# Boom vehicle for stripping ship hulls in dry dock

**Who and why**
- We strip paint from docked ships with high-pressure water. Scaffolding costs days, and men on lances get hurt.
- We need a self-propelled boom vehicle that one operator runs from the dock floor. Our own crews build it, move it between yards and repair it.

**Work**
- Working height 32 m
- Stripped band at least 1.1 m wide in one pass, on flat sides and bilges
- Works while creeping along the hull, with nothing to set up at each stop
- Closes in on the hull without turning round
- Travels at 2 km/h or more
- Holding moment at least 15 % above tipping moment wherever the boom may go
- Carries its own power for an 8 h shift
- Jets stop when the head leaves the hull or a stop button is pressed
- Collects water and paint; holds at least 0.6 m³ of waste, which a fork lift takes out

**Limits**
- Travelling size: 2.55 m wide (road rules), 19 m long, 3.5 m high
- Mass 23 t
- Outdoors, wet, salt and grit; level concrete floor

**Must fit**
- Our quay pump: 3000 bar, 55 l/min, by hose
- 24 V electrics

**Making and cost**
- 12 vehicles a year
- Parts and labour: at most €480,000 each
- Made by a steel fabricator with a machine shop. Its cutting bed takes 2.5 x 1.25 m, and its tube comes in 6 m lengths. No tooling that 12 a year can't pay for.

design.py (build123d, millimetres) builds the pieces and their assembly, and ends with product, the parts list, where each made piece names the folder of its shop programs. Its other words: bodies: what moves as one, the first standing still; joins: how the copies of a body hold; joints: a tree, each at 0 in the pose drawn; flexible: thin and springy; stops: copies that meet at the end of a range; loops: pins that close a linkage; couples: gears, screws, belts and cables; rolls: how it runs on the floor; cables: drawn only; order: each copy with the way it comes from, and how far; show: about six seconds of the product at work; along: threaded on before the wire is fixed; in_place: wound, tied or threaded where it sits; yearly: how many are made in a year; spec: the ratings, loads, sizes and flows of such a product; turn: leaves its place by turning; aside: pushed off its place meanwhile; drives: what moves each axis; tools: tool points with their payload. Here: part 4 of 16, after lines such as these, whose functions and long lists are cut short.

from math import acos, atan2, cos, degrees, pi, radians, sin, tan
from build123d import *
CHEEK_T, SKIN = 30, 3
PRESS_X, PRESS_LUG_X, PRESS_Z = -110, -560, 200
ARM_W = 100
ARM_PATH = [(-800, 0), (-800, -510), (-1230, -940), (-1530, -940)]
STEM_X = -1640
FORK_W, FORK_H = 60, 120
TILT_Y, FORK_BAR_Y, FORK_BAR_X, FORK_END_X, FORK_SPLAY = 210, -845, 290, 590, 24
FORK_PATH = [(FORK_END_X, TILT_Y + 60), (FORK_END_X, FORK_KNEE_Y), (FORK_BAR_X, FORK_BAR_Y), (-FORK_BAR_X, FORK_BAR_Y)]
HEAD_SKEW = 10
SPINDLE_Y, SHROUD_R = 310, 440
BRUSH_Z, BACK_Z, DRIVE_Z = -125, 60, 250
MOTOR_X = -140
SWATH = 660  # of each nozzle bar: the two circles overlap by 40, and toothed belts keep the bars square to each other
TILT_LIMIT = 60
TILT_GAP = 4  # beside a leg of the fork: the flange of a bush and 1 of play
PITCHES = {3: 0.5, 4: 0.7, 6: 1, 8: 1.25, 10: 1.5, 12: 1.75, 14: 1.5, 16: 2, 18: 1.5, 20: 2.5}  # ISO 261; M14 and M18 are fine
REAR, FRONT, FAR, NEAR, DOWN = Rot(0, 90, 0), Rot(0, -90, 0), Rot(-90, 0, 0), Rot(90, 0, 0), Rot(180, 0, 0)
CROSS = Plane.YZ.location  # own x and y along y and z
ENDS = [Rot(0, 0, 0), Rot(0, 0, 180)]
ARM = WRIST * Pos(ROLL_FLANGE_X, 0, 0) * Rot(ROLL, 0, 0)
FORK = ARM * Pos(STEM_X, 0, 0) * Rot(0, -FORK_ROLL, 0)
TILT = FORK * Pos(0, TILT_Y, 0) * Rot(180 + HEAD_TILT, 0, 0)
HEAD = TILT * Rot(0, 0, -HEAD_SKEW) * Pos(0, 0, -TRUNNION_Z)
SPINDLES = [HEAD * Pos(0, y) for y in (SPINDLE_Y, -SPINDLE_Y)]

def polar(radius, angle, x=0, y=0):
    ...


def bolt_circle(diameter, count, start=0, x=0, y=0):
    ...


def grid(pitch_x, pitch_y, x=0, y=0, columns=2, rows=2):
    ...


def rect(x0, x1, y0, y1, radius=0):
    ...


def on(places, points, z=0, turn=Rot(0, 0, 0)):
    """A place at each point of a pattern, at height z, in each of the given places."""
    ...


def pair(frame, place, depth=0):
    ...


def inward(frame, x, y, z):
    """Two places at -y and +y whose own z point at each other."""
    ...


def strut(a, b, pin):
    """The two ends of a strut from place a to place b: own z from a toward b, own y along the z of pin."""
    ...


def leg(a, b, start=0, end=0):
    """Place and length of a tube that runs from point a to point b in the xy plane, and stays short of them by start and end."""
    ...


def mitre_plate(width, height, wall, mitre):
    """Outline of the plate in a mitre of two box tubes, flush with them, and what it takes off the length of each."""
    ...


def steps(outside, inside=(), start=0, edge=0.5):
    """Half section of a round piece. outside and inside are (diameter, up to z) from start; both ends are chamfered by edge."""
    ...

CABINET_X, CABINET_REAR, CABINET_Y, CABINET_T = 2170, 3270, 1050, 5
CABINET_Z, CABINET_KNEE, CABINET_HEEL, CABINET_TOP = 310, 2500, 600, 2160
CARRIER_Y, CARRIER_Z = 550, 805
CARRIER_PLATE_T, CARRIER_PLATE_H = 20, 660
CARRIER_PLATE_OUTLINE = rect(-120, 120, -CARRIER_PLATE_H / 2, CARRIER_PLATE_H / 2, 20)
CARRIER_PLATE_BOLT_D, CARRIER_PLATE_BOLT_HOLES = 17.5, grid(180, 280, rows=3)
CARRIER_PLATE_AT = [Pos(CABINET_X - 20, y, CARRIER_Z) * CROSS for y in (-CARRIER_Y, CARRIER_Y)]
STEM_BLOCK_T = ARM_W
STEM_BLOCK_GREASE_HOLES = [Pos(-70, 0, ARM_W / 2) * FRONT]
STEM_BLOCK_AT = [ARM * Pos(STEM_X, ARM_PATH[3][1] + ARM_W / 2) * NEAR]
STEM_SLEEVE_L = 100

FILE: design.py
STEM_SLEEVE_AT = on(STEM_BLOCK_AT, [(0, 0)], STEM_BLOCK_T)
STEM_GRIP = STEM_BLOCK_T + STEM_SLEEVE_L + 20.3
LINK_BUSH_PROFILE = steps([(65, 0), (48.08, 40)], [(40.08, 40)], start=-12.5)
LINK_BUSH_AT = inward(ARM, PRESS_X, ARM_W / 2, 0)
STEM_BUSH_PROFILE = steps([(98, 0), (80.1, 40)], [(70.1, 40)], start=-5, edge=1)
STEM_BUSH_AT = inward(ARM * Pos(0, ARM_PATH[3][1] - STEM_SLEEVE_L / 2), STEM_X, (ARM_W + STEM_SLEEVE_L) / 2, 0)
GREASE_CUP_PROFILE = steps([(10, 0), (60, 18)], start=-12, edge=1)
GREASE_CUP_STUD_THREAD = (10, 0, -12)
GREASE_CUP_AT = [STEM_BLOCK_AT[0] * STEM_BLOCK_GREASE_HOLES[0]]
LINK_PIN = ARM * Pos(PRESS_X, 75) * NEAR
PRESS_BARREL_END, PRESS_ROD_END = strut(ARM * Pos(PRESS_X, 0, PRESS_Z), ARM * Pos(PRESS_LUG_X, 0, PRESS_Z), ARM * FAR)
PRESS_BARREL_PROFILE = steps([(66, 366)], [(0, 36), (56, 170), (25.1, 366)], start=22, edge=2)
PRESS_BARREL_EYE_D, PRESS_BARREL_EYE_L, PRESS_BARREL_EYE_PLACES = 40, 125, [Pos(0, -62.5) * FAR]
PRESS_BARREL_NECK, PRESS_BARREL_NECK_PLACES = (30, 42, 24), [(0, 0, 0)]
PRESS_BARREL_VALVE, PRESS_BARREL_VALVE_PLACES = (24, 30, 50), [(41, 0, 66)]
PRESS_BARREL_PIN_D, PRESS_BARREL_PIN_L, PRESS_BARREL_PIN_PLACES = 25, 125, [Pos(0, -62.5) * FAR]
PRESS_ROD_PROFILE = steps([(55.9, -327), (25, -22)], start=-367)
PRESS_ROD_EYE_D, PRESS_ROD_EYE_L, PRESS_ROD_EYE_PLACES = 40, 51, [Pos(0, -25.5) * FAR]
PRESS_ROD_NECK, PRESS_ROD_NECK_PLACES = (17, 17, 24), [(0, 0, -24)]
PRESS_ROD_PIN_D, PRESS_ROD_PIN_L, PRESS_ROD_PIN_PLACES = 25, 51, [Pos(0, -25.5) * FAR]
PRESS_BARREL_AT = [PRESS_BARREL_END]
PRESS_ROD_AT = [PRESS_ROD_END]
PRESS_BASE_PIN_GRIP = 150.5
PRESS_BASE_PIN_PROFILE = steps([(35, 0), (24.95, PRESS_BASE_PIN_GRIP), (23.9, PRESS_BASE_PIN_GRIP + 1.3), (24.95, PRESS_BASE_PIN_GRIP + 7)],
    start=-6, edge=1)
PRESS_BASE_PIN_AT = [ARM * Pos(PRESS_X, 75, PRESS_Z) * NEAR]
PRESS_ROD_PIN_GRIP = 92.5
PRESS_ROD_PIN_PROFILE = steps([(35, 0), (24.95, PRESS_ROD_PIN_GRIP), (23.9, PRESS_ROD_PIN_GRIP + 1.3), (24.95, PRESS_ROD_PIN_GRIP + 7)], start=-6,
    edge=1)
PRESS_ROD_PIN_AT = [ARM * Pos(PRESS_LUG_X, -46, PRESS_Z) * FAR]

# ---- Fork
FORK_SIDES = [FORK, FORK * Rot(0, 180, 0)]
STEM_SEAT = FORK * Pos(0, FORK_PATH[2][1] - FORK_W / 2) * NEAR
TILT_ENDS = [side * Pos(FORK_PATH[0][0] - FORK_W / 2, TILT_Y) * REAR for side in FORK_SIDES]  # inner faces of the legs
TILT_STOP_R = 70
FORK_BAR_W, FORK_BAR_H, FORK_BAR_WALL = FORK_W, FORK_H, 4
FORK_BAR_MITRES = (FORK_SPLAY / 2 - 45, 45 - FORK_SPLAY / 2)
FORK_MITRE_PLATE_OUTLINE, FORK_CUT = mitre_plate(FORK_W, FORK_H, FORK_BAR_WALL, FORK_BAR_MITRES[1])
FORK_BAR_PLACE, FORK_BAR_L = leg(*FORK_PATH[2:4], FORK_CUT, FORK_CUT)
FORK_BAR_STEM_D, FORK_BAR_STEM_DEPTH = 80, FORK_W
FORK_BAR_STEM_HOLES = [Pos(FORK_W / 2, 0, FORK_BAR_L / 2) * REAR]
FORK_BAR_AT = [FORK * FORK_BAR_PLACE]
FORK_DIAGONAL_W, FORK_DIAGONAL_H, FORK_DIAGONAL_WALL = FORK_W, FORK_H, 4
FORK_DIAGONAL_PLACE, FORK_DIAGONAL_L = leg(*FORK_PATH[1:3], end=FORK_CUT)
FORK_DIAGONAL_MITRES = (-FORK_SPLAY / 2, 45 - FORK_SPLAY / 2)
FORK_DIAGONAL_AT = [side * FORK_DIAGONAL_PLACE for side in FORK_SIDES]
FORK_MITRE_PLATE_AT = on(FORK_DIAGONAL_AT, [(0, 0)], FORK_DIAGONAL_L, Rot(0, -FORK_DIAGONAL_MITRES[1], 0))
FORK_LEG_W, FORK_LEG_H, FORK_LEG_WALL = FORK_W, FORK_H, 4
FORK_LEG_L = leg(*FORK_PATH[0:2])[1]
FORK_LEG_MITRES = (0, FORK_SPLAY / 2)
FORK_LEG_BOSS_D, FORK_LEG_BOSS_DEPTH = 50, FORK_W
FORK_LEG_BOSS_HOLES = [Pos(FORK_W / 2, 0, FORK_PATH[0][1] - TILT_Y) * REAR]
FORK_LEG_STOP_D, FORK_LEG_STOP_DEPTH = 25, FORK_W
FORK_LEG_STOP_HOLES = [Pos(-FORK_W / 2, 0, FORK_PATH[0][1] - TILT_Y + TILT_STOP_R) * FRONT]
FORK_LEG_AT = [side * leg(*FORK_PATH[0:2])[0] for side in FORK_SIDES]
LEG_CAP_T = 4
LEG_CAP_OUTLINE = rect(-FORK_W / 2, FORK_W / 2, -FORK_H / 2, FORK_H / 2, 8)
LEG_CAP_VENT_D, LEG_CAP_VENT_HOLES = 5, [(0, 0)]
LEG_CAP_AT = on(FORK_LEG_AT, [(0, 0)], -LEG_CAP_T)
TILT_BOSS_PROFILE = steps([(49.8, FORK_W)], [(38, FORK_W)])
TILT_STOPS = [place * FORK_LEG_STOP_HOLES[0] for place in FORK_LEG_AT]
STOP_BOSS_OD = 25
STOP_BOSS_L = FORK_W
STOP_BOSS_SCREW_D, STOP_BOSS_SCREW_DEPTH = 10, 20
STOP_BOSS_SCREW_HOLES = [Pos(0, 0, FORK_W)]
STOP_BOSS_AT = on(TILT_STOPS, [(0, 0)], -FORK_W)
STEM_SECTOR_T = 8
STEM_SECTOR_D = 210
STEM_SECTOR_BORE = 99
STEM_SECTOR_SLOT_W, STEM_SECTOR_SLOT_START, STEM_SECTOR_SLOT_ARC = 18.4, -90, 180
STEM_SECTOR_AT = [STEM_SEAT]
FORK_STEM_PROFILE = steps([(79.8, 0), (98, 9.7), (69.94, STEM_GRIP), (67, STEM_GRIP + 2.65), (69.94, STEM_GRIP + 9.7)], start=-FORK_W - 5, edge=1)
FORK_STEM_AT = [STEM_SEAT]
TILT_BUSH_PROFILE = steps([(48, 0), (38.08, 25)], [(30.08, 25)], start=-3)
TILT_BUSH_AT = [end * place for end in TILT_ENDS for place in (Pos(), Pos(0, 0, FORK_W) * DOWN)]

# ---- Blasting head
SHROUD_T, SHROUD_LOW, SHROUD_TOP = 2.5, -90, 88
DRIVE_POSTS = [(95, -190), (95, 190), (-205, 150), (-205, -150)]
SPINDLE_XY = grid(0, 2 * SPINDLE_Y, columns=1)
HULL_SENSORS = grid(770, 0, rows=1)  # in the waist of the oval, clear of both bars
SHROUD_BACK_LEAD_D, SHROUD_BACK_LEAD_HOLES = 16, HULL_SENSORS
OUTLET = Pos(0, -SPINDLE_Y) * Rot(0, 0, 20) * Pos(0, -SHROUD_R, -10) * NEAR
SHROUD_BACK_T = 5
SHROUD_BACK_R = SHROUD_R - SHROUD_T - 0.2
SHROUD_BACK_SPINDLE_D, SHROUD_BACK_SPINDLE_HOLES = 60, SPINDLE_XY
SHROUD_BACK_HOUSING_D, SHROUD_BACK_HOUSING_HOLES = 9, [point for xy in SPINDLE_XY for point in bolt_circle(116, 6, 0, *xy)]
SHROUD_BACK_AT = [HEAD * Pos(0, 0, BACK_Z - SHROUD_BACK_T)]
SPINDLE_PAD_T = 8
SPINDLE_PAD_D = 145
SPINDLE_PAD_BORE = 60
SPINDLE_PAD_SCREW_D, SPINDLE_PAD_SCREW_HOLES = 8, bolt_circle(116, 6)
SPINDLE_PAD_AT = on(SPINDLES, [(0, 0)], BACK_Z - SHROUD_BACK_T - SPINDLE_PAD_T)
SHROUD_PATH = [(-SHROUD_R, 0), (-SHROUD_R, -SPINDLE_Y - SHROUD_R), (SHROUD_R, -SPINDLE_Y - SHROUD_R), (SHROUD_R, 0)]
LOWER_SHROUD_T, LOWER_SHROUD_BEND_R = SHROUD_T, SHROUD_R - SHROUD_T
LOWER_SHROUD_PATH = SHROUD_PATH
LOWER_SHROUD_FROM, LOWER_SHROUD_TO = SHROUD_LOW, SHROUD_TOP
LOWER_SHROUD_OUTLET_D, LOWER_SHROUD_OUTLET_DEPTH = 80.2, 20
LOWER_SHROUD_OUTLET_HOLES = [OUTLET]
LOWER_SHROUD_AT = [HEAD]
UPPER_SHROUD_T, UPPER_SHROUD_BEND_R = SHROUD_T, SHROUD_R - SHROUD_T
UPPER_SHROUD_PATH = SHROUD_PATH
UPPER_SHROUD_FROM, UPPER_SHROUD_TO = SHROUD_LOW, SHROUD_TOP
UPPER_SHROUD_AT = [HEAD * Rot(0, 0, 180)]
RIM_TUBE_D, RIM_TUBE_WALL = 25, 2
RIM_TUBE_R = SHROUD_R - SHROUD_T / 2
RIM_TUBE_PATH = [(-RIM_TUBE_R, 0), (-RIM_TUBE_R, -SPINDLE_Y - RIM_TUBE_R), (RIM_TUBE_R, -SPINDLE_Y - RIM_TUBE_R), (RIM_TUBE_R, 0)]
RIM_TUBE_AT = [HEAD * end * Pos(0, 0, SHROUD_TOP + RIM_TUBE_D / 2) for end in ENDS]
STIFFENING_RING_T = 8
STIFFENING_RING_R = 365
STIFFENING_RING_INNER_R = 305
STIFFENING_RING_AT = [HEAD * Pos(0, 0, BACK_Z)]
BRUSH_FLANGE_T = 5
BRUSH_FLANGE_R = SHROUD_R + 25
BRUSH_FLANGE_INNER_R = SHROUD_R - SHROUD_T
BRUSH_FLANGE_SCREW_D, BRUSH_FLANGE_SCREW_HOLES = 7.5, [polar(SHROUD_R + 15, way * angle, 0, way * SPINDLE_Y) for way in (1, -1)
    for angle in range(0, 181, 45)]
BRUSH_FLANGE_AT = [HEAD * Pos(0, 0, SHROUD_LOW - BRUSH_FLANGE_T)]
SUCTION_OUTLET_OD, SUCTION_OUTLET_WALL = 80, 2
SUCTION_OUTLET_L = 110
SUCTION_OUTLET_AT = [HEAD * OUTLET * Pos(0, 0, -10)]
TRUNNION_ROOT = (SHROUD_R + 6) / cos(radians(HEAD_SKEW))
TRUNNION_TIP = FORK_PATH[0][0] - FORK_W / 2 - TILT_GAP
TRUNNION_PAD_T = 6
TRUNNION_PAD_OUTLINE = rect(-110, 110, -50, SHROUD_TOP - 1, 20)

TRUNNION_PAD_AT = [HEAD * end * Pos(SHROUD_R, TRUNNION_ROOT * sin(radians(HEAD_SKEW))) * CROSS for end in ENDS]
TRUNNION_OD = 45
TRUNNION_L = TRUNNION_TIP - TRUNNION_ROOT
TRUNNION_MITRES = (HEAD_SKEW, 0)
TRUNNION_SCREW_D, TRUNNION_SCREW_DEPTH = 16, 32
TRUNNION_SCREW_HOLES = [Pos(0, 0, TRUNNION_L)]
TRUNNION_AT = [TILT * end * Pos(TRUNNION_ROOT, 0) * CROSS for end in ENDS]
TILT_SECTOR_T = 6
TILT_SECTOR_D = 180
TILT_SECTOR_BORE = TRUNNION_OD + 0.2
TILT_SECTOR_SLOT_W, TILT_SECTOR_SLOT_START, TILT_SECTOR_SLOT_ARC = 16.4, -TILT_LIMIT, 2 * TILT_LIMIT
TILT_SECTOR_AT = [TILT * Pos(x, 0) * CROSS for x in (TRUNNION_TIP - 7, 1 - TRUNNION_TIP)]
DRIVE_POST_OD = 25
DRIVE_POST_L = DRIVE_Z - BACK_Z
DRIVE_POST_SCREW_D, DRIVE_POST_SCREW_DEPTH = 10, 22
DRIVE_POST_SCREW_HOLES = [Pos(0, 0, DRIVE_POST_L)]
DRIVE_POST_AT = on([HEAD], DRIVE_POSTS, BACK_Z)
LIFTING_EYE_T = 8
LIFTING_EYE_OUTLINE = [(-35, 0), (35, 0), (35, 80, 34), (-35, 80, 34)]
LIFTING_EYE_HOOK_D, LIFTING_EYE_HOOK_HOLES = 40, [(0, 45)]
LIFTING_EYE_AT = [HEAD * Pos(-4, SPINDLE_Y + 335, BACK_Z + STIFFENING_RING_T) * CROSS]
CASTOR_R, WAIST_CASTOR_X = SHROUD_R - SHROUD_T - 30.05, 265
CASTOR_SEATS = on(ENDS, [polar(CASTOR_R, angle, 0, SPINDLE_Y) for angle in (15, 165)])
# One in each side of the waist and one at each end of the oval keep a bilge of R1500 off nozzles and sensors, however the head lies
CASTOR_SEATS += on(ENDS, [(WAIST_CASTOR_X, 0)]) + on(ENDS, [(0, SPINDLE_Y + CASTOR_R)])
CASTORS = [HEAD * seat for seat in CASTOR_SEATS]
SHROUD_BACK_CASTOR_D, SHROUD_BACK_CASTOR_HOLES = 17.5, CASTOR_SEATS
CASTOR_POST_OD = 60
CASTOR_POST_L = 100
CASTOR_POST_STUD_D, CASTOR_POST_STUD_DEPTH = 16, 40
CASTOR_POST_STUD_HOLES = [DOWN]
CASTOR_POST_AT = on(CASTORS, [(0, 0)], BACK_Z - SHROUD_BACK_T - CASTOR_POST_L)
CASTOR_POST_BOLT_D, CASTOR_POST_BOLT_DEPTH, CASTOR_POST_BOLT_HOLES = 16, 28, [Pos(0, 0, CASTOR_POST_L)]
CASTOR_RIB_T, CASTOR_RIB_L = 5, SHROUD_R - SHROUD_T - WAIST_CASTOR_X
CASTOR_RIB_OUTLINE = [(0, 0), (0, -80), (30, -80), (CASTOR_RIB_L, -40), (CASTOR_RIB_L, -8), (CASTOR_RIB_L - 8, 0)]
CASTOR_RIB_AT = on(CASTORS[4:6], grid(0, CASTOR_POST_OD + CASTOR_RIB_T, 0, CASTOR_RIB_T / 2, columns=1), BACK_Z - SHROUD_BACK_T, NEAR)
CASTOR_CUP_PROFILE = [(16, -113), (24, -113), (24, -68), (8, -68), (8, -18), (0, -18), (0, -83.9), (19.1, -83.9), (19.1, -108)]
CASTOR_CUP_STUD_THREAD = (16, -68, -18)
CASTOR_CUP_COLLAR_FLATS, CASTOR_CUP_COLLAR_FROM, CASTOR_CUP_COLLAR_TO = 50, -78, -68
CASTOR_BALL_D = 38
CASTOR_BALL_AT = on(CASTORS, [(0, 0)], BRUSH_Z + 3 + CASTOR_BALL_D / 2)
SENSOR_POST_OD, SENSOR_POST_WALL, SENSOR_POST_L = 30, 8, 130
SENSOR_POST_STUD_D, SENSOR_POST_STUD_DEPTH, SENSOR_POST_STUD_HOLES = 18, 20, [DOWN]
SENSOR_POST_AT = on([HEAD], HULL_SENSORS, BACK_Z - SHROUD_BACK_T - SENSOR_POST_L)
HULL_SENSOR_PROFILE = steps([(40, 0), (18, 15)], start=-32)
HULL_SENSOR_STUD_THREAD = (18, 0, 15)
LEAD_GROMMET_PROFILE = steps([(14.4, -SHROUD_BACK_T), (SHROUD_BACK_LEAD_D, 0), (22, 4)], [(6, 4)], start=-20)
LEAD_GROMMET_AT = on([HEAD], HULL_SENSORS, BACK_Z)
BRUSH_SEAL_T = SHROUD_LOW - BRUSH_FLANGE_T - BRUSH_Z
BRUSH_SEAL_R = SHROUD_R + 25
BRUSH_SEAL_INNER_R = SHROUD_R
BRUSH_SEAL_SCREW_D, BRUSH_SEAL_SCREW_DEPTH = 6, 12
BRUSH_SEAL_SCREW_HOLES = on([Pos()], BRUSH_FLANGE_SCREW_HOLES, BRUSH_SEAL_T)
BRUSH_SEAL_AT = [HEAD * Pos(0, 0, BRUSH_Z)]

# ---- Spindles
SPINDLE_HOUSING_PROFILE = steps([(140, 72), (90, 170)], [(61.98, 84), (55, 154), (61.98, 170)], start=BACK_Z)
SPINDLE_HOUSING_SCREW_D, SPINDLE_HOUSING_SCREW_DEPTH = 9, 12
SPINDLE_HOUSING_SCREW_HOLES = on([Pos()], bolt_circle(116, 6), BACK_Z, DOWN)
BEARING_OUTER_RING_PROFILE = steps([(62, 16)], [(48, 5), (52, 11), (48, 16)])
BEARING_INNER_RING_PROFILE = steps([(42, 5.02), (51.96, 10.98), (42, 16)], [(30, 16)])
SPINDLE_SEAL_PROFILE = steps([(62, 7)], [(40, 7)], edge=0)
SPINDLE_SEAL_AT = on(SPINDLES, [(0, 0)], BACK_Z + 0.5)
SPINDLE_PROFILE = steps([(18, -19), (15.5, -15), (40, 68), (30.01, 170), (29, 172), (29.97, 230), (28.6, 231.6), (29.97, 238)],
    [(4, 214), (12.5, 220), (14, 238)], start=-39)
SPINDLE_BAR_THREAD = (18, -19, -39)
SPINDLE_SWIVEL_THREAD = (14, 238, 220)
SPINDLE_KEYWAY_PLANE = Pos(15, 0, 192) * CROSS  # it ends below the port of the swivel
WEEP_D = 3  # a weep hole vents the room behind each 3000 bar cone, so that a leak shows and loads no thread
SPINDLE_WEEP_DEPTH, SPINDLE_WEEP_HOLES = 10, [Pos(15, 0, 217) * REAR]  # into the keyway of the pulley, above the key
SPINDLE_KEYWAY = rect(-4, 4, -18, 18, 4)
BEARING_SHIM_T = 1
BEARING_SHIM_D = 42
BEARING_SHIM_BORE = 30.1
BEARING_SHIM_AT = on(SPINDLES, [(0, 0)], 170)
PULLEY_KEY_T = 7
PULLEY_KEY_OUTLINE = SPINDLE_KEYWAY
PULLEY_KEY_AT = [place * SPINDLE_KEYWAY_PLANE * Pos(0, 0, -4) for place in SPINDLES]
PULLEY_PROFILE = steps([(40, 176), (100, 180), (94, 201), (100, 205), (94, 226), (100, 230)], [(30, 230)], start=171)
PULLEY_KEYWAY, PULLEY_KEYWAY_PLACES = (18.3, 8, 59), [(9.15, 0, 171)]
PULLEY_TEETH, PULLEY_GAP, PULLEY_TRACKS_Z = 30, (5, 4.5, 21), (180, 205)  # AT10; the flanks are drawn straight
CIRCLIP_30_T = 1.5
CIRCLIP_30_D = 38
CIRCLIP_30_BORE = 28.6
CIRCLIP_30_GAP = rect(0, 30, -2, 2)
CIRCLIP_30_AT = on(SPINDLES, [(0, 0)], 230)
SPINDLE_SEATS = [(40, -15, 68), (30.01, 68, 170)]  # ground: diameter, from z, to z
BAR_Z, NOZZLES_R = -53, (-SWATH / 2, -250, -130, 90, 290, SWATH / 2)  # they add up to nought, for balance


def cone_seat(size, depth, radius):
    """The point (r, z) on the conical floor of a blind tapped hole whose mouth is at z = 0."""
    return (radius, -depth - 3 * PITCHES[size] - ((size - PITCHES[size]) / 2 - radius) / tan(radians(59)))


NOZZLE_BAR_OD, NOZZLE_BAR_WALL = 65, 30
NOZZLE_BAR_L = SWATH + 60
NOZZLE_BAR_SPINDLE_D, NOZZLE_BAR_SPINDLE_DEPTH = 18, 20
NOZZLE_BAR_SPINDLE_HOLES = [Pos(0, NOZZLE_BAR_OD / 2, NOZZLE_BAR_L / 2) * FAR]
NOZZLE_BAR_NOZZLE_D, NOZZLE_BAR_NOZZLE_DEPTH = 8, 12
NOZZLE_BAR_NOZZLE_HOLES = [Pos(0, -NOZZLE_BAR_OD / 2, NOZZLE_BAR_L / 2 + r) * NEAR for r in NOZZLES_R]
NOZZLE_BAR_PLUG_D, NOZZLE_BAR_PLUG_DEPTH = 12, 15
NOZZLE_BAR_PLUG_HOLES = [Pos(0, 0, NOZZLE_BAR_L), DOWN]
NOZZLE_BAR_INLET_D, NOZZLE_BAR_INLET_DEPTH = 4, 32
NOZZLE_BAR_INLET_HOLES = NOZZLE_BAR_SPINDLE_HOLES
NOZZLE_BAR_FEED_D, NOZZLE_BAR_FEED_DEPTH = 3, 32
NOZZLE_BAR_FEED_HOLES = NOZZLE_BAR_NOZZLE_HOLES
NOZZLE_BAR_WEEP_DEPTH = NOZZLE_BAR_OD / 2 - 2
NOZZLE_BAR_WEEP_HOLES = [Pos(NOZZLE_BAR_OD / 2, 0) * port * Pos(0, 0, -depth - 1.5 * PITCHES[size]) * REAR for ports, size, depth in (
    (NOZZLE_BAR_SPINDLE_HOLES, NOZZLE_BAR_SPINDLE_D, NOZZLE_BAR_SPINDLE_DEPTH),
    (NOZZLE_BAR_NOZZLE_HOLES, NOZZLE_BAR_NOZZLE_D, NOZZLE_BAR_NOZZLE_DEPTH),
    (NOZZLE_BAR_PLUG_HOLES, NOZZLE_BAR_PLUG_D, NOZZLE_BAR_PLUG_DEPTH)) for port in ports]  # from one side, between thread and cone
NOZZLE_BAR_SPOT_D, NOZZLE_BAR_SPOT_DEPTH, NOZZLE_BAR_SPOT_HOLES = 5, 8, NOZZLE_BAR_WEEP_HOLES  # a flat for the drill to start on
NOZZLE_BAR_AT = [place * Rot(0, 0, turn) * Pos(NOZZLE_BAR_L / 2, 0, BAR_Z) * FRONT * Rot(0, 0, -90) for place, turn in zip(SPINDLES, (0, 90))]
NOZZLE_PROFILE = [(1, cone_seat(8, 12, 1.5)[1]), cone_seat(8, 12, 1.5), cone_seat(8, 12, 2.5), (2.5, -10), (4, -10), (4, 1), (1, 1)]
NOZZLE_SHANK_THREAD = (8, 0, -10)
NOZZLE_HEAD_FLATS, NOZZLE_HEAD_FROM, NOZZLE_HEAD_TO = 11, 1, 10
NOZZLE_JET_D, NOZZLE_JET_L, NOZZLE_JET_PLACES = 0.4, 9, [Pos(0, 0, 1)]  # twelve pass 49 l/min at 3000 bar: 245 kW, 635 N of thrust
NOZZLE_AT = [bar * place for bar in NOZZLE_BAR_AT for place in NOZZLE_BAR_NOZZLE_HOLES]
BAR_PLUG_PROFILE = [(0, cone_seat(12, 15, 2.5)[1]), cone_seat(12, 15, 2.5), cone_seat(12, 15, 3.5), (3.5, -12), (6, -12), (6, 1), (0, 1)]
BAR_PLUG_SHANK_THREAD = (12, 0, -12)
BAR_PLUG_HEAD_FLATS, BAR_PLUG_HEAD_FROM, BAR_PLUG_HEAD_TO = 17, 1, 6
BAR_PLUG_AT = [bar * place for bar in NOZZLE_BAR_AT for place in NOZZLE_BAR_PLUG_HOLES]
CONE_INSERT_PROFILE = [(1.5, -18), (2, -18), (4, -20), cone_seat(18, 20, 4), cone_seat(18, 20, 2), (1.5, cone_seat(18, 20, 2)[1])]
CONE_INSERT_AT = [bar * NOZZLE_BAR_SPINDLE_HOLES[0] for bar in NOZZLE_BAR_AT]
BAR_CLAMP_W, BAR_CLAMP_H, BAR_CLAMP_L, BAR_CLAMP_BORE = 70, 100, 25, 40.05
BAR_CLAMP_SLIT_W, BAR_CLAMP_SLIT_FROM = 3, -40
BAR_CLAMP_SCREW_D, BAR_CLAMP_SCREW_DEPTH = 11, BAR_CLAMP_W / 2
BAR_CLAMP_SCREW_HOLES = [Pos(BAR_CLAMP_W / 2, 34, BAR_CLAMP_L / 2) * REAR]
BAR_CLAMP_THREAD_D, BAR_CLAMP_THREAD_DEPTH = 10, BAR_CLAMP_W / 2
BAR_CLAMP_THREAD_HOLES = [Pos(-BAR_CLAMP_W / 2, 34, BAR_CLAMP_L / 2) * FRONT]
BAR_CLAMP_AT = [place * Rot(0, 0, turn) * Pos(0, 0, BAR_Z + NOZZLE_BAR_OD / 2) for place, turn in zip(SPINDLES, (0, 90))]
CLAMP_PEG_OD, CLAMP_PEG_L = 16, 45
CLAMP_PEG_AT = on(BAR_CLAMP_AT, grid(48, NOZZLE_BAR_OD + CLAMP_PEG_OD + 0.2), -CLAMP_PEG_L)

# ---- Spindle drive
MOTOR = HEAD * Pos(MOTOR_X, 0)
DRIVE_PLATE_T = 8
DRIVE_PLATE_OUTLINE = [(120, -SPINDLE_Y - 85, 80), (120, SPINDLE_Y + 85, 80), (-70, SPINDLE_Y + 85, 80), (-240, 170, 60), (-240, -170, 60),
    (-70, -SPINDLE_Y - 85, 80)]
DRIVE_PLATE_SHAFT = rect(MOTOR_X - 35, MOTOR_X + 35, -22, 22, 20)
DRIVE_PLATE_SLIDE_D, DRIVE_PLATE_SLIDE_HOLES = 8, grid(60, 140, MOTOR_X)
DRIVE_PLATE_SWIVEL_D, DRIVE_PLATE_SWIVEL_HOLES = 50, SPINDLE_XY
DRIVE_PLATE_SWIVEL_SCREW_D, DRIVE_PLATE_SWIVEL_SCREW_HOLES = 8, [point for xy in SPINDLE_XY for point in bolt_circle(90, 4, 45, *xy)]
DRIVE_PLATE_POST_D, DRIVE_PLATE_POST_HOLES = 11, DRIVE_POSTS
DRIVE_PLATE_AT = [HEAD * Pos(0, 0, DRIVE_Z)]
BELT_GUARD_T, BELT_GUARD_BEND_R = 2, 60
BELT_GUARD_PATH = [(115, 0), (115, SPINDLE_Y + 72), (-66, SPINDLE_Y + 72), (-232, 166), (-232, 0)]
BELT_GUARD_FROM, BELT_GUARD_TO = 0, 80
BELT_GUARD_NOTCH, BELT_GUARD_NOTCH_PLACES = (84, 10, 14), [(10, SPINDLE_Y + 72, BELT_GUARD_TO - 14)]
BELT_GUARD_AT = pair(HEAD, Pos(0, 0, DRIVE_Z - BELT_GUARD_TO), BELT_GUARD_TO)
MOTOR_SLIDE_T = 10
MOTOR_SLIDE_OUTLINE = rect(-58, 58, -88, 88, 10)
MOTOR_SLIDE_PILOT_D, MOTOR_SLIDE_PILOT_HOLES = 80.3, [(0, 0)]
MOTOR_SLIDE_MOTOR_D, MOTOR_SLIDE_MOTOR_HOLES = 8, bolt_circle(103, 4, 45)
MOTOR_SLIDE_SLOT = rect(-16, 16, -4.5, 4.5, 4)
MOTOR_SLIDE_SLOT_PLACES = grid(60, 140)
MOTOR_SLIDE_AT = [MOTOR * Pos(0, 0, DRIVE_Z + DRIVE_PLATE_T)]
SPINDLE_MOTOR_PROFILE = steps([(80, 0), (84, 80)], start=-7)
SPINDLE_MOTOR_FLANGE = rect(-48, 48, -48, 48, 10)
SPINDLE_MOTOR_FLANGE_FROM, SPINDLE_MOTOR_FLANGE_TO = 0, 12
SPINDLE_MOTOR_BARREL_D, SPINDLE_MOTOR_BARREL_L, SPINDLE_MOTOR_BARREL_PLACES = 78, 120, [Pos(0, 0, 60) * Rot(25, 0, 0)]
SPINDLE_MOTOR_NECK_D, SPINDLE_MOTOR_NECK_L, SPINDLE_MOTOR_NECK_PLACES = 36.1, 27, [Pos(0, 0, -7)]
SPINDLE_MOTOR_BEARING_D, SPINDLE_MOTOR_BEARING_L, SPINDLE_MOTOR_BEARING_PLACES = 50.1, 20.1, [Pos(0, 0, 20)]
SPINDLE_MOTOR_SCREW_D, SPINDLE_MOTOR_SCREW_L, SPINDLE_MOTOR_SCREW_PLACES = 9, 12, bolt_circle(103, 4, 45)
SPINDLE_MOTOR_AT = [MOTOR_SLIDE_AT[0] * Pos(0, 0, MOTOR_SLIDE_T)]
MOTOR_SHAFT_PROFILE = steps([(29.98, 168.4), (28.6, 170), (29.98, 230), (36, 288.1), (50, 308)], start=163)
MOTOR_SHAFT_KEYWAY_PLANE = SPINDLE_KEYWAY_PLANE
MOTOR_SHAFT_KEYWAY = SPINDLE_KEYWAY
MOTOR_SHAFT_AT = [MOTOR]
BELT_SPAN, BELT_D, BELT_T, BELT_W = Vector(MOTOR_X, SPINDLE_Y).length, 94, 4.3, 18
BELT_AT = [HEAD * Pos(MOTOR_X / 2, y / 2, z) * Rot(0, 0, degrees(atan2(y, -MOTOR_X))) for y, z in ((SPINDLE_Y, 181), (-SPINDLE_Y, 206))]
SWIVEL_SHIM_T = 2
SWIVEL_SHIM_D = 110
SWIVEL_SHIM_BORE = 50
SWIVEL_SHIM_SCREW_D, SWIVEL_SHIM_SCREW_HOLES = 9, bolt_circle(90, 4, 45)
SWIVEL_SHIM_AT = on(SPINDLES, [(0, 0)], DRIVE_Z + DRIVE_PLATE_T)
SWIVEL_BODY_PROFILE = steps([(110, 10), (70, 90), (40, 115)], [(24.1, 20), (40.1, 50.1), (8, 115)])
SWIVEL_BODY_SCREW_D, SWIVEL_BODY_SCREW_L, SWIVEL_BODY_SCREW_PLACES = 9, 10, bolt_circle(90, 4, 45)
SWIVEL_BODY_AT = on(SWIVEL_SHIM_AT, [(0, 0)], SWIVEL_SHIM_T)
SWIVEL_SHAFT_PROFILE = [(1.7, 213.5), (2, 214), (4.5, 218), (4.5, 223), (7, 223), (7, 239), (12, 239), (12, 280.1), (20, 280.1), (20, 310),
    (1.5, 310), (1.5, 213.5)]
SWIVEL_SHAFT_STUB_THREAD = (14, 238, 223)
SWIVEL_SHAFT_GRIP_FLATS, SWIVEL_SHAFT_GRIP_FROM, SWIVEL_SHAFT_GRIP_TO = 27, 239, 249
TILT_PIN_PROFILE = steps([(29.95, FORK_W + TILT_GAP), (50, FORK_W + 10)], [(16.5, FORK_W + 10)], start=-TILT_GAP)
CIRCLIP_70_T = 2.5
CIRCLIP_70_D = 83
CIRCLIP_70_BORE = 67
CIRCLIP_70_GAP = rect(0, 60, -2, 2)
CIRCLIP_70_AT = [STEM_SEAT * Pos(0, 0, STEM_GRIP)]

# ---- Recovery cabinet
CABINET_IN, PARTITION_Y, GRATING_Z = CABINET_Y - CABINET_T, 300, 880
CABINET_MID = (CABINET_X + CABINET_REAR) / 2
BAG_Y, INLET_Z = -400, 2080
CABINET_KEEL = [(CABINET_X, CABINET_Z), (CABINET_KNEE, CABINET_Z), (CABINET_REAR, CABINET_HEEL)]
CABINET_FLOOR_T, CABINET_FLOOR_BEND_R = CABINET_T, 8
CABINET_FLOOR_PATH = CABINET_KEEL
CABINET_FLOOR_FROM, CABINET_FLOOR_TO = -CABINET_IN, CABINET_IN
CABINET_FLOOR_AT = [NEAR]
CABINET_FRONT_T = CABINET_T
CABINET_FRONT_OUTLINE = rect(0, CABINET_IN, CABINET_Z + CABINET_T, CABINET_TOP - CABINET_T)
CABINET_FRONT_BOLT_D, CABINET_FRONT_BOLT_HOLES = 18, grid(180, 280, CARRIER_Y, CARRIER_Z, rows=3)
CABINET_FRONT_PIPE_D, CABINET_FRONT_PIPE_HOLES = 100.2, [(-BAG_Y, INLET_Z)]
CABINET_FRONT_AT = pair(Pos(), Pos(CABINET_X, 0) * CROSS, CABINET_T)
CABINET_PAD_T = 40
CABINET_PAD_OUTLINE = CARRIER_PLATE_OUTLINE
CABINET_PAD_BOLT_D, CABINET_PAD_BOLT_DEPTH = 16, 23
CABINET_PAD_BOLT_HOLES = on([Pos()], CARRIER_PLATE_BOLT_HOLES, 0, DOWN)
CABINET_PAD_AT = on(CARRIER_PLATE_AT, [(0, 0)], CARRIER_PLATE_T + CABINET_T)
CABINET_BEAM_W, CABINET_BEAM_H, CABINET_BEAM_WALL, CABINET_BEAM_L = 60, 120, 6, CABINET_IN + PARTITION_Y
SHORT_BEAM_W, SHORT_BEAM_H, SHORT_BEAM_WALL = CABINET_BEAM_W, CABINET_BEAM_H, CABINET_BEAM_WALL
SHORT_BEAM_L = CABINET_IN - PARTITION_Y - CABINET_T
CABINET_BEAMS_Z = [CARRIER_Z + side * (CARRIER_PLATE_H + CABINET_BEAM_H) / 2 for side in (-1, 1)]  # against the lower and upper edges of the pads
CABINET_BEAM_AT = [Pos(CABINET_X + CABINET_T + CABINET_BEAM_W / 2, -CABINET_IN, z) * FAR for z in CABINET_BEAMS_Z]
SHORT_BEAM_AT = on(CABINET_BEAM_AT, [(0, 0)], CABINET_BEAM_L + CABINET_T)
PARTITION_T = CABINET_T
PARTITION_OUTLINE = [(CABINET_X + CABINET_T, CABINET_Z + CABINET_T), (CABINET_KNEE - 1, CABINET_Z + CABINET_T, 10),
    (CABINET_REAR - CABINET_T, CABINET_HEEL + 4), (CABINET_REAR - CABINET_T, CABINET_TOP - CABINET_T),
    (CABINET_X + CABINET_T, CABINET_TOP - CABINET_T)]
PARTITION_AIR_D, PARTITION_AIR_HOLES = 80.2, [(CABINET_MID, 1800)]
PARTITION_DRAIN_D, PARTITION_DRAIN_HOLES = 40.2, [(2400, 400)]
PARTITION_FILTER_D, PARTITION_FILTER_HOLES = 11, grid(540, 540, CABINET_MID, 1700)
PARTITION_AT = [Pos(0, PARTITION_Y + CABINET_T) * NEAR]
AIR_SPIGOT_OD, AIR_SPIGOT_WALL = 80, 3
AIR_SPIGOT_L = 45
AIR_SPIGOT_AT = [Pos(CABINET_MID, PARTITION_Y, 1800) * FAR]
DRAIN_SPIGOT_OD, DRAIN_SPIGOT_WALL = 40, 3
DRAIN_SPIGOT_L = 45
DRAIN_SPIGOT_AT = [Pos(2400, PARTITION_Y, 400) * FAR]
BLIND_BOSS_OD = 25
BLIND_BOSS_L = 35
BLIND_BOSS_STUD_D, BLIND_BOSS_STUD_DEPTH = 10, 23
BLIND_BOSS_STUD_HOLES = [DOWN]
BLIND_BOSS_AT = on(PARTITION_AT, PARTITION_FILTER_HOLES, 0, DOWN)
CABINET_SIDE_T = CABINET_T
CABINET_SIDE_OUTLINE = [*CABINET_KEEL, (CABINET_REAR, CABINET_TOP), (CABINET_X, CABINET_TOP)]
CABINET_SIDE_AT = pair(Pos(), Pos(0, -CABINET_IN) * NEAR, CABINET_T)
TRAY_BEARER_W, TRAY_BEARER_H, TRAY_BEARER_WALL, TRAY_BEARER_L = 60, 60, 4, CABINET_IN + PARTITION_Y
TRAY_BEARER_AT = [Pos(CABINET_MID + x, -CABINET_IN, GRATING_Z - TRAY_BEARER_H / 2) * FAR for x in (-370, 370)]
FORK_POCKET_W, FORK_POCKET_H, FORK_POCKET_WALL, FORK_POCKET_L = 160, 80, 4, 960
FORK_POCKET_AT = [Pos(CABINET_MID - FORK_POCKET_L / 2, BAG_Y + y, GRATING_Z + FORK_POCKET_H / 2) * CROSS for y in (-260, 260)]
GRATING_T = 5
BAG_W, BAG_H, BAG_CORNER_R, BAG_CLOTH_T, BAG_LOOP_H = 900, 950, 80, 3, 50
BAG_POST_W, BAG_POST_H, BAG_POST_WALL, BAG_POST_L = 30, 30, 2, BAG_H + 50
CAGE_W = BAG_W + BAG_POST_W + 2  # between the middles of the posts
GRATING_W = CAGE_W + BAG_POST_W + 2
GRATING_OUTLINE = rect(-GRATING_W / 2, GRATING_W / 2, -GRATING_W / 2, GRATING_W / 2, 5)
GRATING_DRAIN_D, GRATING_DRAIN_HOLES = 12, grid(CAGE_W, CAGE_W)  # under the posts
GRATING_SLOT = rect(-20, 20, -90, 90, 5)
GRATING_SLOT_PLACES = grid(100, 230, columns=9, rows=4)
GRATING_AT = [Pos(CABINET_MID, BAG_Y, GRATING_Z + FORK_POCKET_H)]
MACHINE_SHELF_T = 15
MACHINE_SHELF_OUTLINE = rect(CABINET_X + 60, CABINET_REAR - CABINET_T, PARTITION_Y + CABINET_T, CABINET_IN)
MACHINE_SHELF_MOUNT_D, MACHINE_SHELF_MOUNT_HOLES = 12, grid(300, 300, 2500, 620) + grid(260, 200, 3000, 600)
MACHINE_SHELF_AT = [Pos(0, 0, GRATING_Z)]
CABINET_RIB_W, CABINET_RIB_H, CABINET_RIB_WALL = 60, 60, 4
CABINET_RIB_L = CABINET_IN + PARTITION_Y - 4
CABINET_RIB_AT = [Pos(CABINET_X + CABINET_T + 30, 2 - CABINET_IN, 1400) * FAR]
DOGS_Z = (1120, 1780)  # level with the hinges and the ribs of the door
WALL_RIB_W, WALL_RIB_H, WALL_RIB_WALL, WALL_RIB_L = 60, 60, 3, 1080
WALL_RIB_AT = [*(Pos(CABINET_MID - WALL_RIB_L / 2, y, 1330) * CROSS for y in (30 - CABINET_IN, PARTITION_Y + CABINET_T + 30)),
    Pos(CABINET_MID - WALL_RIB_L / 2, BAG_Y, CABINET_TOP + 30) * CROSS]
REAR_LOW, REAR_TOP, DOORWAY_TOP = CABINET_HEEL + 4.7, CABINET_TOP - CABINET_T, 2020
REAR_WALL = Pos(CABINET_REAR - CABINET_T, 0) * CROSS
CABINET_REAR_T = CABINET_T
CABINET_REAR_OUTLINE = [(0, REAR_LOW), (-CABINET_IN, REAR_LOW), (-CABINET_IN, REAR_TOP), (0, REAR_TOP), (0, DOORWAY_TOP), (-920, DOORWAY_TOP, 30),
    (-920, GRATING_Z, 30), (0, GRATING_Z)]
CABINET_REAR_AT = [REAR_WALL]
CABINET_FAR_REAR_T = CABINET_T
CABINET_FAR_REAR_OUTLINE = [(0, REAR_LOW), (CABINET_IN, REAR_LOW), (CABINET_IN, REAR_TOP), (0, REAR_TOP), (0, DOORWAY_TOP),
    (245, DOORWAY_TOP, 30), (245, GRATING_Z, 30), (0, GRATING_Z)]
CABINET_FAR_REAR_HATCH = rect(400, 920, GRATING_Z, DOORWAY_TOP, 30)
CABINET_FAR_REAR_HOSE_D, CABINET_FAR_REAR_HOSE_HOLES = 60, [(800, 720)]
CABINET_FAR_REAR_AT = [REAR_WALL]
CABINET_LID_T = CABINET_T
CABINET_LID_OUTLINE = rect(CABINET_X, CABINET_REAR, -CABINET_IN, CABINET_IN)
CABINET_LID_VENT_D, CABINET_LID_VENT_HOLES = 160, [(2500, 620)]
CABINET_LID_AT = [Pos(0, 0, CABINET_TOP - CABINET_T)]
INLET_PIPE_OD, INLET_PIPE_WALL = 100, 3
INLET_ELBOW_R = 100
INLET_PIPE_L = CABINET_MID - INLET_ELBOW_R - CABINET_X + 20
INLET_PIPE_AT = [Pos(CABINET_X - 20, BAG_Y, INLET_Z) * CROSS]
INLET_ELBOW_AT = [INLET_PIPE_AT[0] * end for end in (Pos(0, 0, INLET_PIPE_L), Rot(0, 180, 0))]
CABINET_HOOD_T, CABINET_HOOD_BEND_R = 3, 4
CABINET_HOOD_PATH = [(CABINET_IN - 2, CABINET_TOP + 2.3), (850, 2330), (-850, 2330), (2 - CABINET_IN, CABINET_TOP + 2.3)]
CABINET_HOOD_FROM, CABINET_HOOD_TO = CABINET_X, CABINET_REAR
CABINET_HOOD_AT = [CROSS]
HOSE_SADDLE_T, HOSE_SADDLE_BEND_R = 3, 297  # the least bend of the supply hose is R300
HOSE_SADDLE_PATH = [polar(530, -60, 0, 600), (0, 600), polar(530, -120, 0, 600)]
HOSE_SADDLE_FROM, HOSE_SADDLE_TO = 0, 110
SADDLE_X, SADDLE_Z = 2620, 1660  # centre of its arc
HOSE_SADDLE_AT = [Pos(SADDLE_X, -CABINET_Y, SADDLE_Z) * NEAR]
COUPLING_PLATE_T = 8
COUPLING_PLATE_OUTLINE = rect(-70, 70, -70, 260, 15)
COUPLING_PLATE_PIPE_D, COUPLING_PLATE_PIPE_HOLES = 60.2, [(0, 0)]
COUPLING_PLATE_AT = [Pos(CABINET_REAR, -960, 430) * CROSS]
WASTE_PIPE_OD, WASTE_PIPE_WALL = 60, 4
WASTE_PIPE_L = 380
WASTE_PIPE_AT = [COUPLING_PLATE_AT[0] * Pos(0, 0, -30)]
WASTE_COUPLING_L = 130
WASTE_COUPLING_PROFILE = steps([(72, 20), (95, 90), (50, WASTE_COUPLING_L)], [(WASTE_PIPE_OD + 0.4, 0), (40, WASTE_COUPLING_L)], start=-20, edge=1)
WASTE_COUPLING_LEVER, WASTE_COUPLING_LEVER_PLACES = (14, 16, 85), on([Pos()], grid(104, 0, rows=1), 35)
WASTE_COUPLING_AT = on(WASTE_PIPE_AT, [(0, 0)], WASTE_PIPE_L)
GROMMET_60X5_PROFILE = steps([(72, 0), (60, 5), (72, 8)], [(52, 8)], start=-3, edge=1)
GROMMET_60X5_AT = [CABINET_FAR_REAR_AT[0] * Pos(*CABINET_FAR_REAR_HOSE_HOLES[0])]
GROMMET_100X5_PROFILE = steps([(112, 0), (100, 5), (112, 8)], [(92, 8)], start=-3, edge=1)
GROMMET_100X5_AT = [CABINET_FRONT_AT[0] * Pos(*CABINET_FRONT_PIPE_HOLES[0])]
VACUUM_BLOWER_FOOT, VACUUM_BLOWER_FOOT_PLACES = (340, 340, 10), [(0, 0, 0)]
VACUUM_BLOWER_BOLT_D, VACUUM_BLOWER_BOLT_L, VACUUM_BLOWER_BOLT_PLACES = 13.5, 10, grid(300, 300)
VACUUM_BLOWER_STAND, VACUUM_BLOWER_STAND_PLACES = (200, 200, 120), [(0, 0, 10)]
VACUUM_BLOWER_CASING_D, VACUUM_BLOWER_CASING_L, VACUUM_BLOWER_CASING_PLACES = 500, 180, [Pos(0, -90, 340) * FAR]
VACUUM_BLOWER_MOTOR_D, VACUUM_BLOWER_MOTOR_L, VACUUM_BLOWER_MOTOR_PLACES = 150, 200, [Pos(0, 90, 340) * FAR]
VACUUM_BLOWER_PORT_D, VACUUM_BLOWER_PORT_L, VACUUM_BLOWER_PORT_PLACES = 90, 160, on([Pos()], grid(200, 0, rows=1), 500)
VACUUM_BLOWER_AT = [Pos(2500, 620, GRATING_Z + MACHINE_SHELF_T)]
WASTE_PUMP_FOOT, WASTE_PUMP_FOOT_PLACES = (300, 240, 10), [(0, 0, 0)]
WASTE_PUMP_BOLT_D, WASTE_PUMP_BOLT_L, WASTE_PUMP_BOLT_PLACES = 13.5, 10, grid(260, 200)
WASTE_PUMP_STAND, WASTE_PUMP_STAND_PLACES = (180, 120, 80), [(0, 0, 10)]
WASTE_PUMP_CASING_D, WASTE_PUMP_CASING_L, WASTE_PUMP_CASING_PLACES = 360, 130, [Pos(0, -65, 240) * FAR]
WASTE_PUMP_MOTOR_D, WASTE_PUMP_MOTOR_L, WASTE_PUMP_MOTOR_PLACES = 120, 200, [Pos(0, 65, 240) * FAR]
WASTE_PUMP_AT = [Pos(3000, 600, GRATING_Z + MACHINE_SHELF_T)]
MIST_FILTER_FLANGE, MIST_FILTER_FLANGE_PLACES = (570, 570, 5), [(0, 0, 0)]
MIST_FILTER_PACK, MIST_FILTER_PACK_PLACES = (500, 500, 60), [(0, 0, 0)]
MIST_FILTER_SCREW_D, MIST_FILTER_SCREW_L, MIST_FILTER_SCREW_PLACES = 11, 5, grid(540, 540)
MIST_FILTER_AT = [Pos(CABINET_MID, PARTITION_Y, 1700) * NEAR]
BAG_LOOP_D, BAG_LOOP_L = 48, 84  # outside of a loop that is slipped over its post
BAG_LOOP_PLACES = [Rot(0, 0, turn) * Pos(CAGE_W / 2, CAGE_W / 2) * Rot(0, 0, 45) * Pos((BAG_LOOP_D - BAG_LOOP_L) / 2, 0) for turn in range(0, 360, 90)]
FILTER_BAG_AT = on(GRATING_AT, [(0, 0)], GRATING_T)
BAG_POST_AT = on(FILTER_BAG_AT, GRATING_DRAIN_HOLES)
BAG_RAIL_W, BAG_RAIL_H, BAG_RAIL_WALL, BAG_RAIL_L = BAG_POST_W, BAG_POST_H, BAG_POST_WALL, CAGE_W - BAG_POST_W
BAG_RAILS_Z = (350, BAG_H - BAG_LOOP_H - BAG_RAIL_H / 2)
BAG_RAIL_AT = [FILTER_BAG_AT[0] * Rot(0, 0, turn) * Pos(-BAG_RAIL_L / 2, CAGE_W / 2, z) * CROSS for z in BAG_RAILS_Z for turn in range(0, 360, 90)]
DOOR_GASKET_T, DOOR_GASKET_SHUT = 6, 4
DOOR_GASKET_OUTLINE = rect(-945, 270, GRATING_Z - 25, DOORWAY_TOP + 25, 55)
DOOR_GASKET_OPENING = rect(-920, 245, GRATING_Z, DOORWAY_TOP, 30)
DOOR_GASKET_AT = [Pos(CABINET_REAR, 0) * CROSS]
CABINET_DOOR_T = 4
CABINET_DOOR_OUTLINE = rect(-975, 300, 832, 2068, 30)
CABINET_DOOR_AT = [Pos(CABINET_REAR + DOOR_GASKET_SHUT, 0) * CROSS]
MACHINE_HATCH_T = SKIN
MACHINE_HATCH_OUTLINE = rect(345, 975, 832, 2068, 30)
MACHINE_HATCH_AT = [Pos(CABINET_REAR, 0) * CROSS]
DOOR_RIBS = [Pos(CABINET_REAR + DOOR_GASKET_SHUT - WALL_RIB_W / 2, -877.5, z) * FAR for z in DOGS_Z]
DOOR_PAD_T, DOOR_PAD_OUTLINE = DOOR_GASKET_SHUT + CABINET_DOOR_T - SKIN, rect(-14, 14, -55, 55, 3)
DOOR_PAD_AT = on(MACHINE_HATCH_AT, [(y, z) for y in (314.5, -1000) for z in DOGS_Z])
DOOR_STOP_T = 20
DOOR_STOP_HALF = [(20.5, 0), (20.5, 25), (27.5, 40), (27.5, 110, 5)]
DOOR_STOP_OUTLINE = DOOR_STOP_HALF + [(-x, y, *r) for x, y, *r in DOOR_STOP_HALF[::-1]]
DOOR_STOP_AT = on(MACHINE_HATCH_AT, [(322.5, z + 100) for z in DOGS_Z], 0, NEAR)
CABINET_HINGES = [*on(MACHINE_HATCH_AT, [(304, z) for z in DOGS_Z], DOOR_PAD_T), *on(MACHINE_HATCH_AT, [(341, z) for z in DOGS_Z], 0, ENDS[1])]
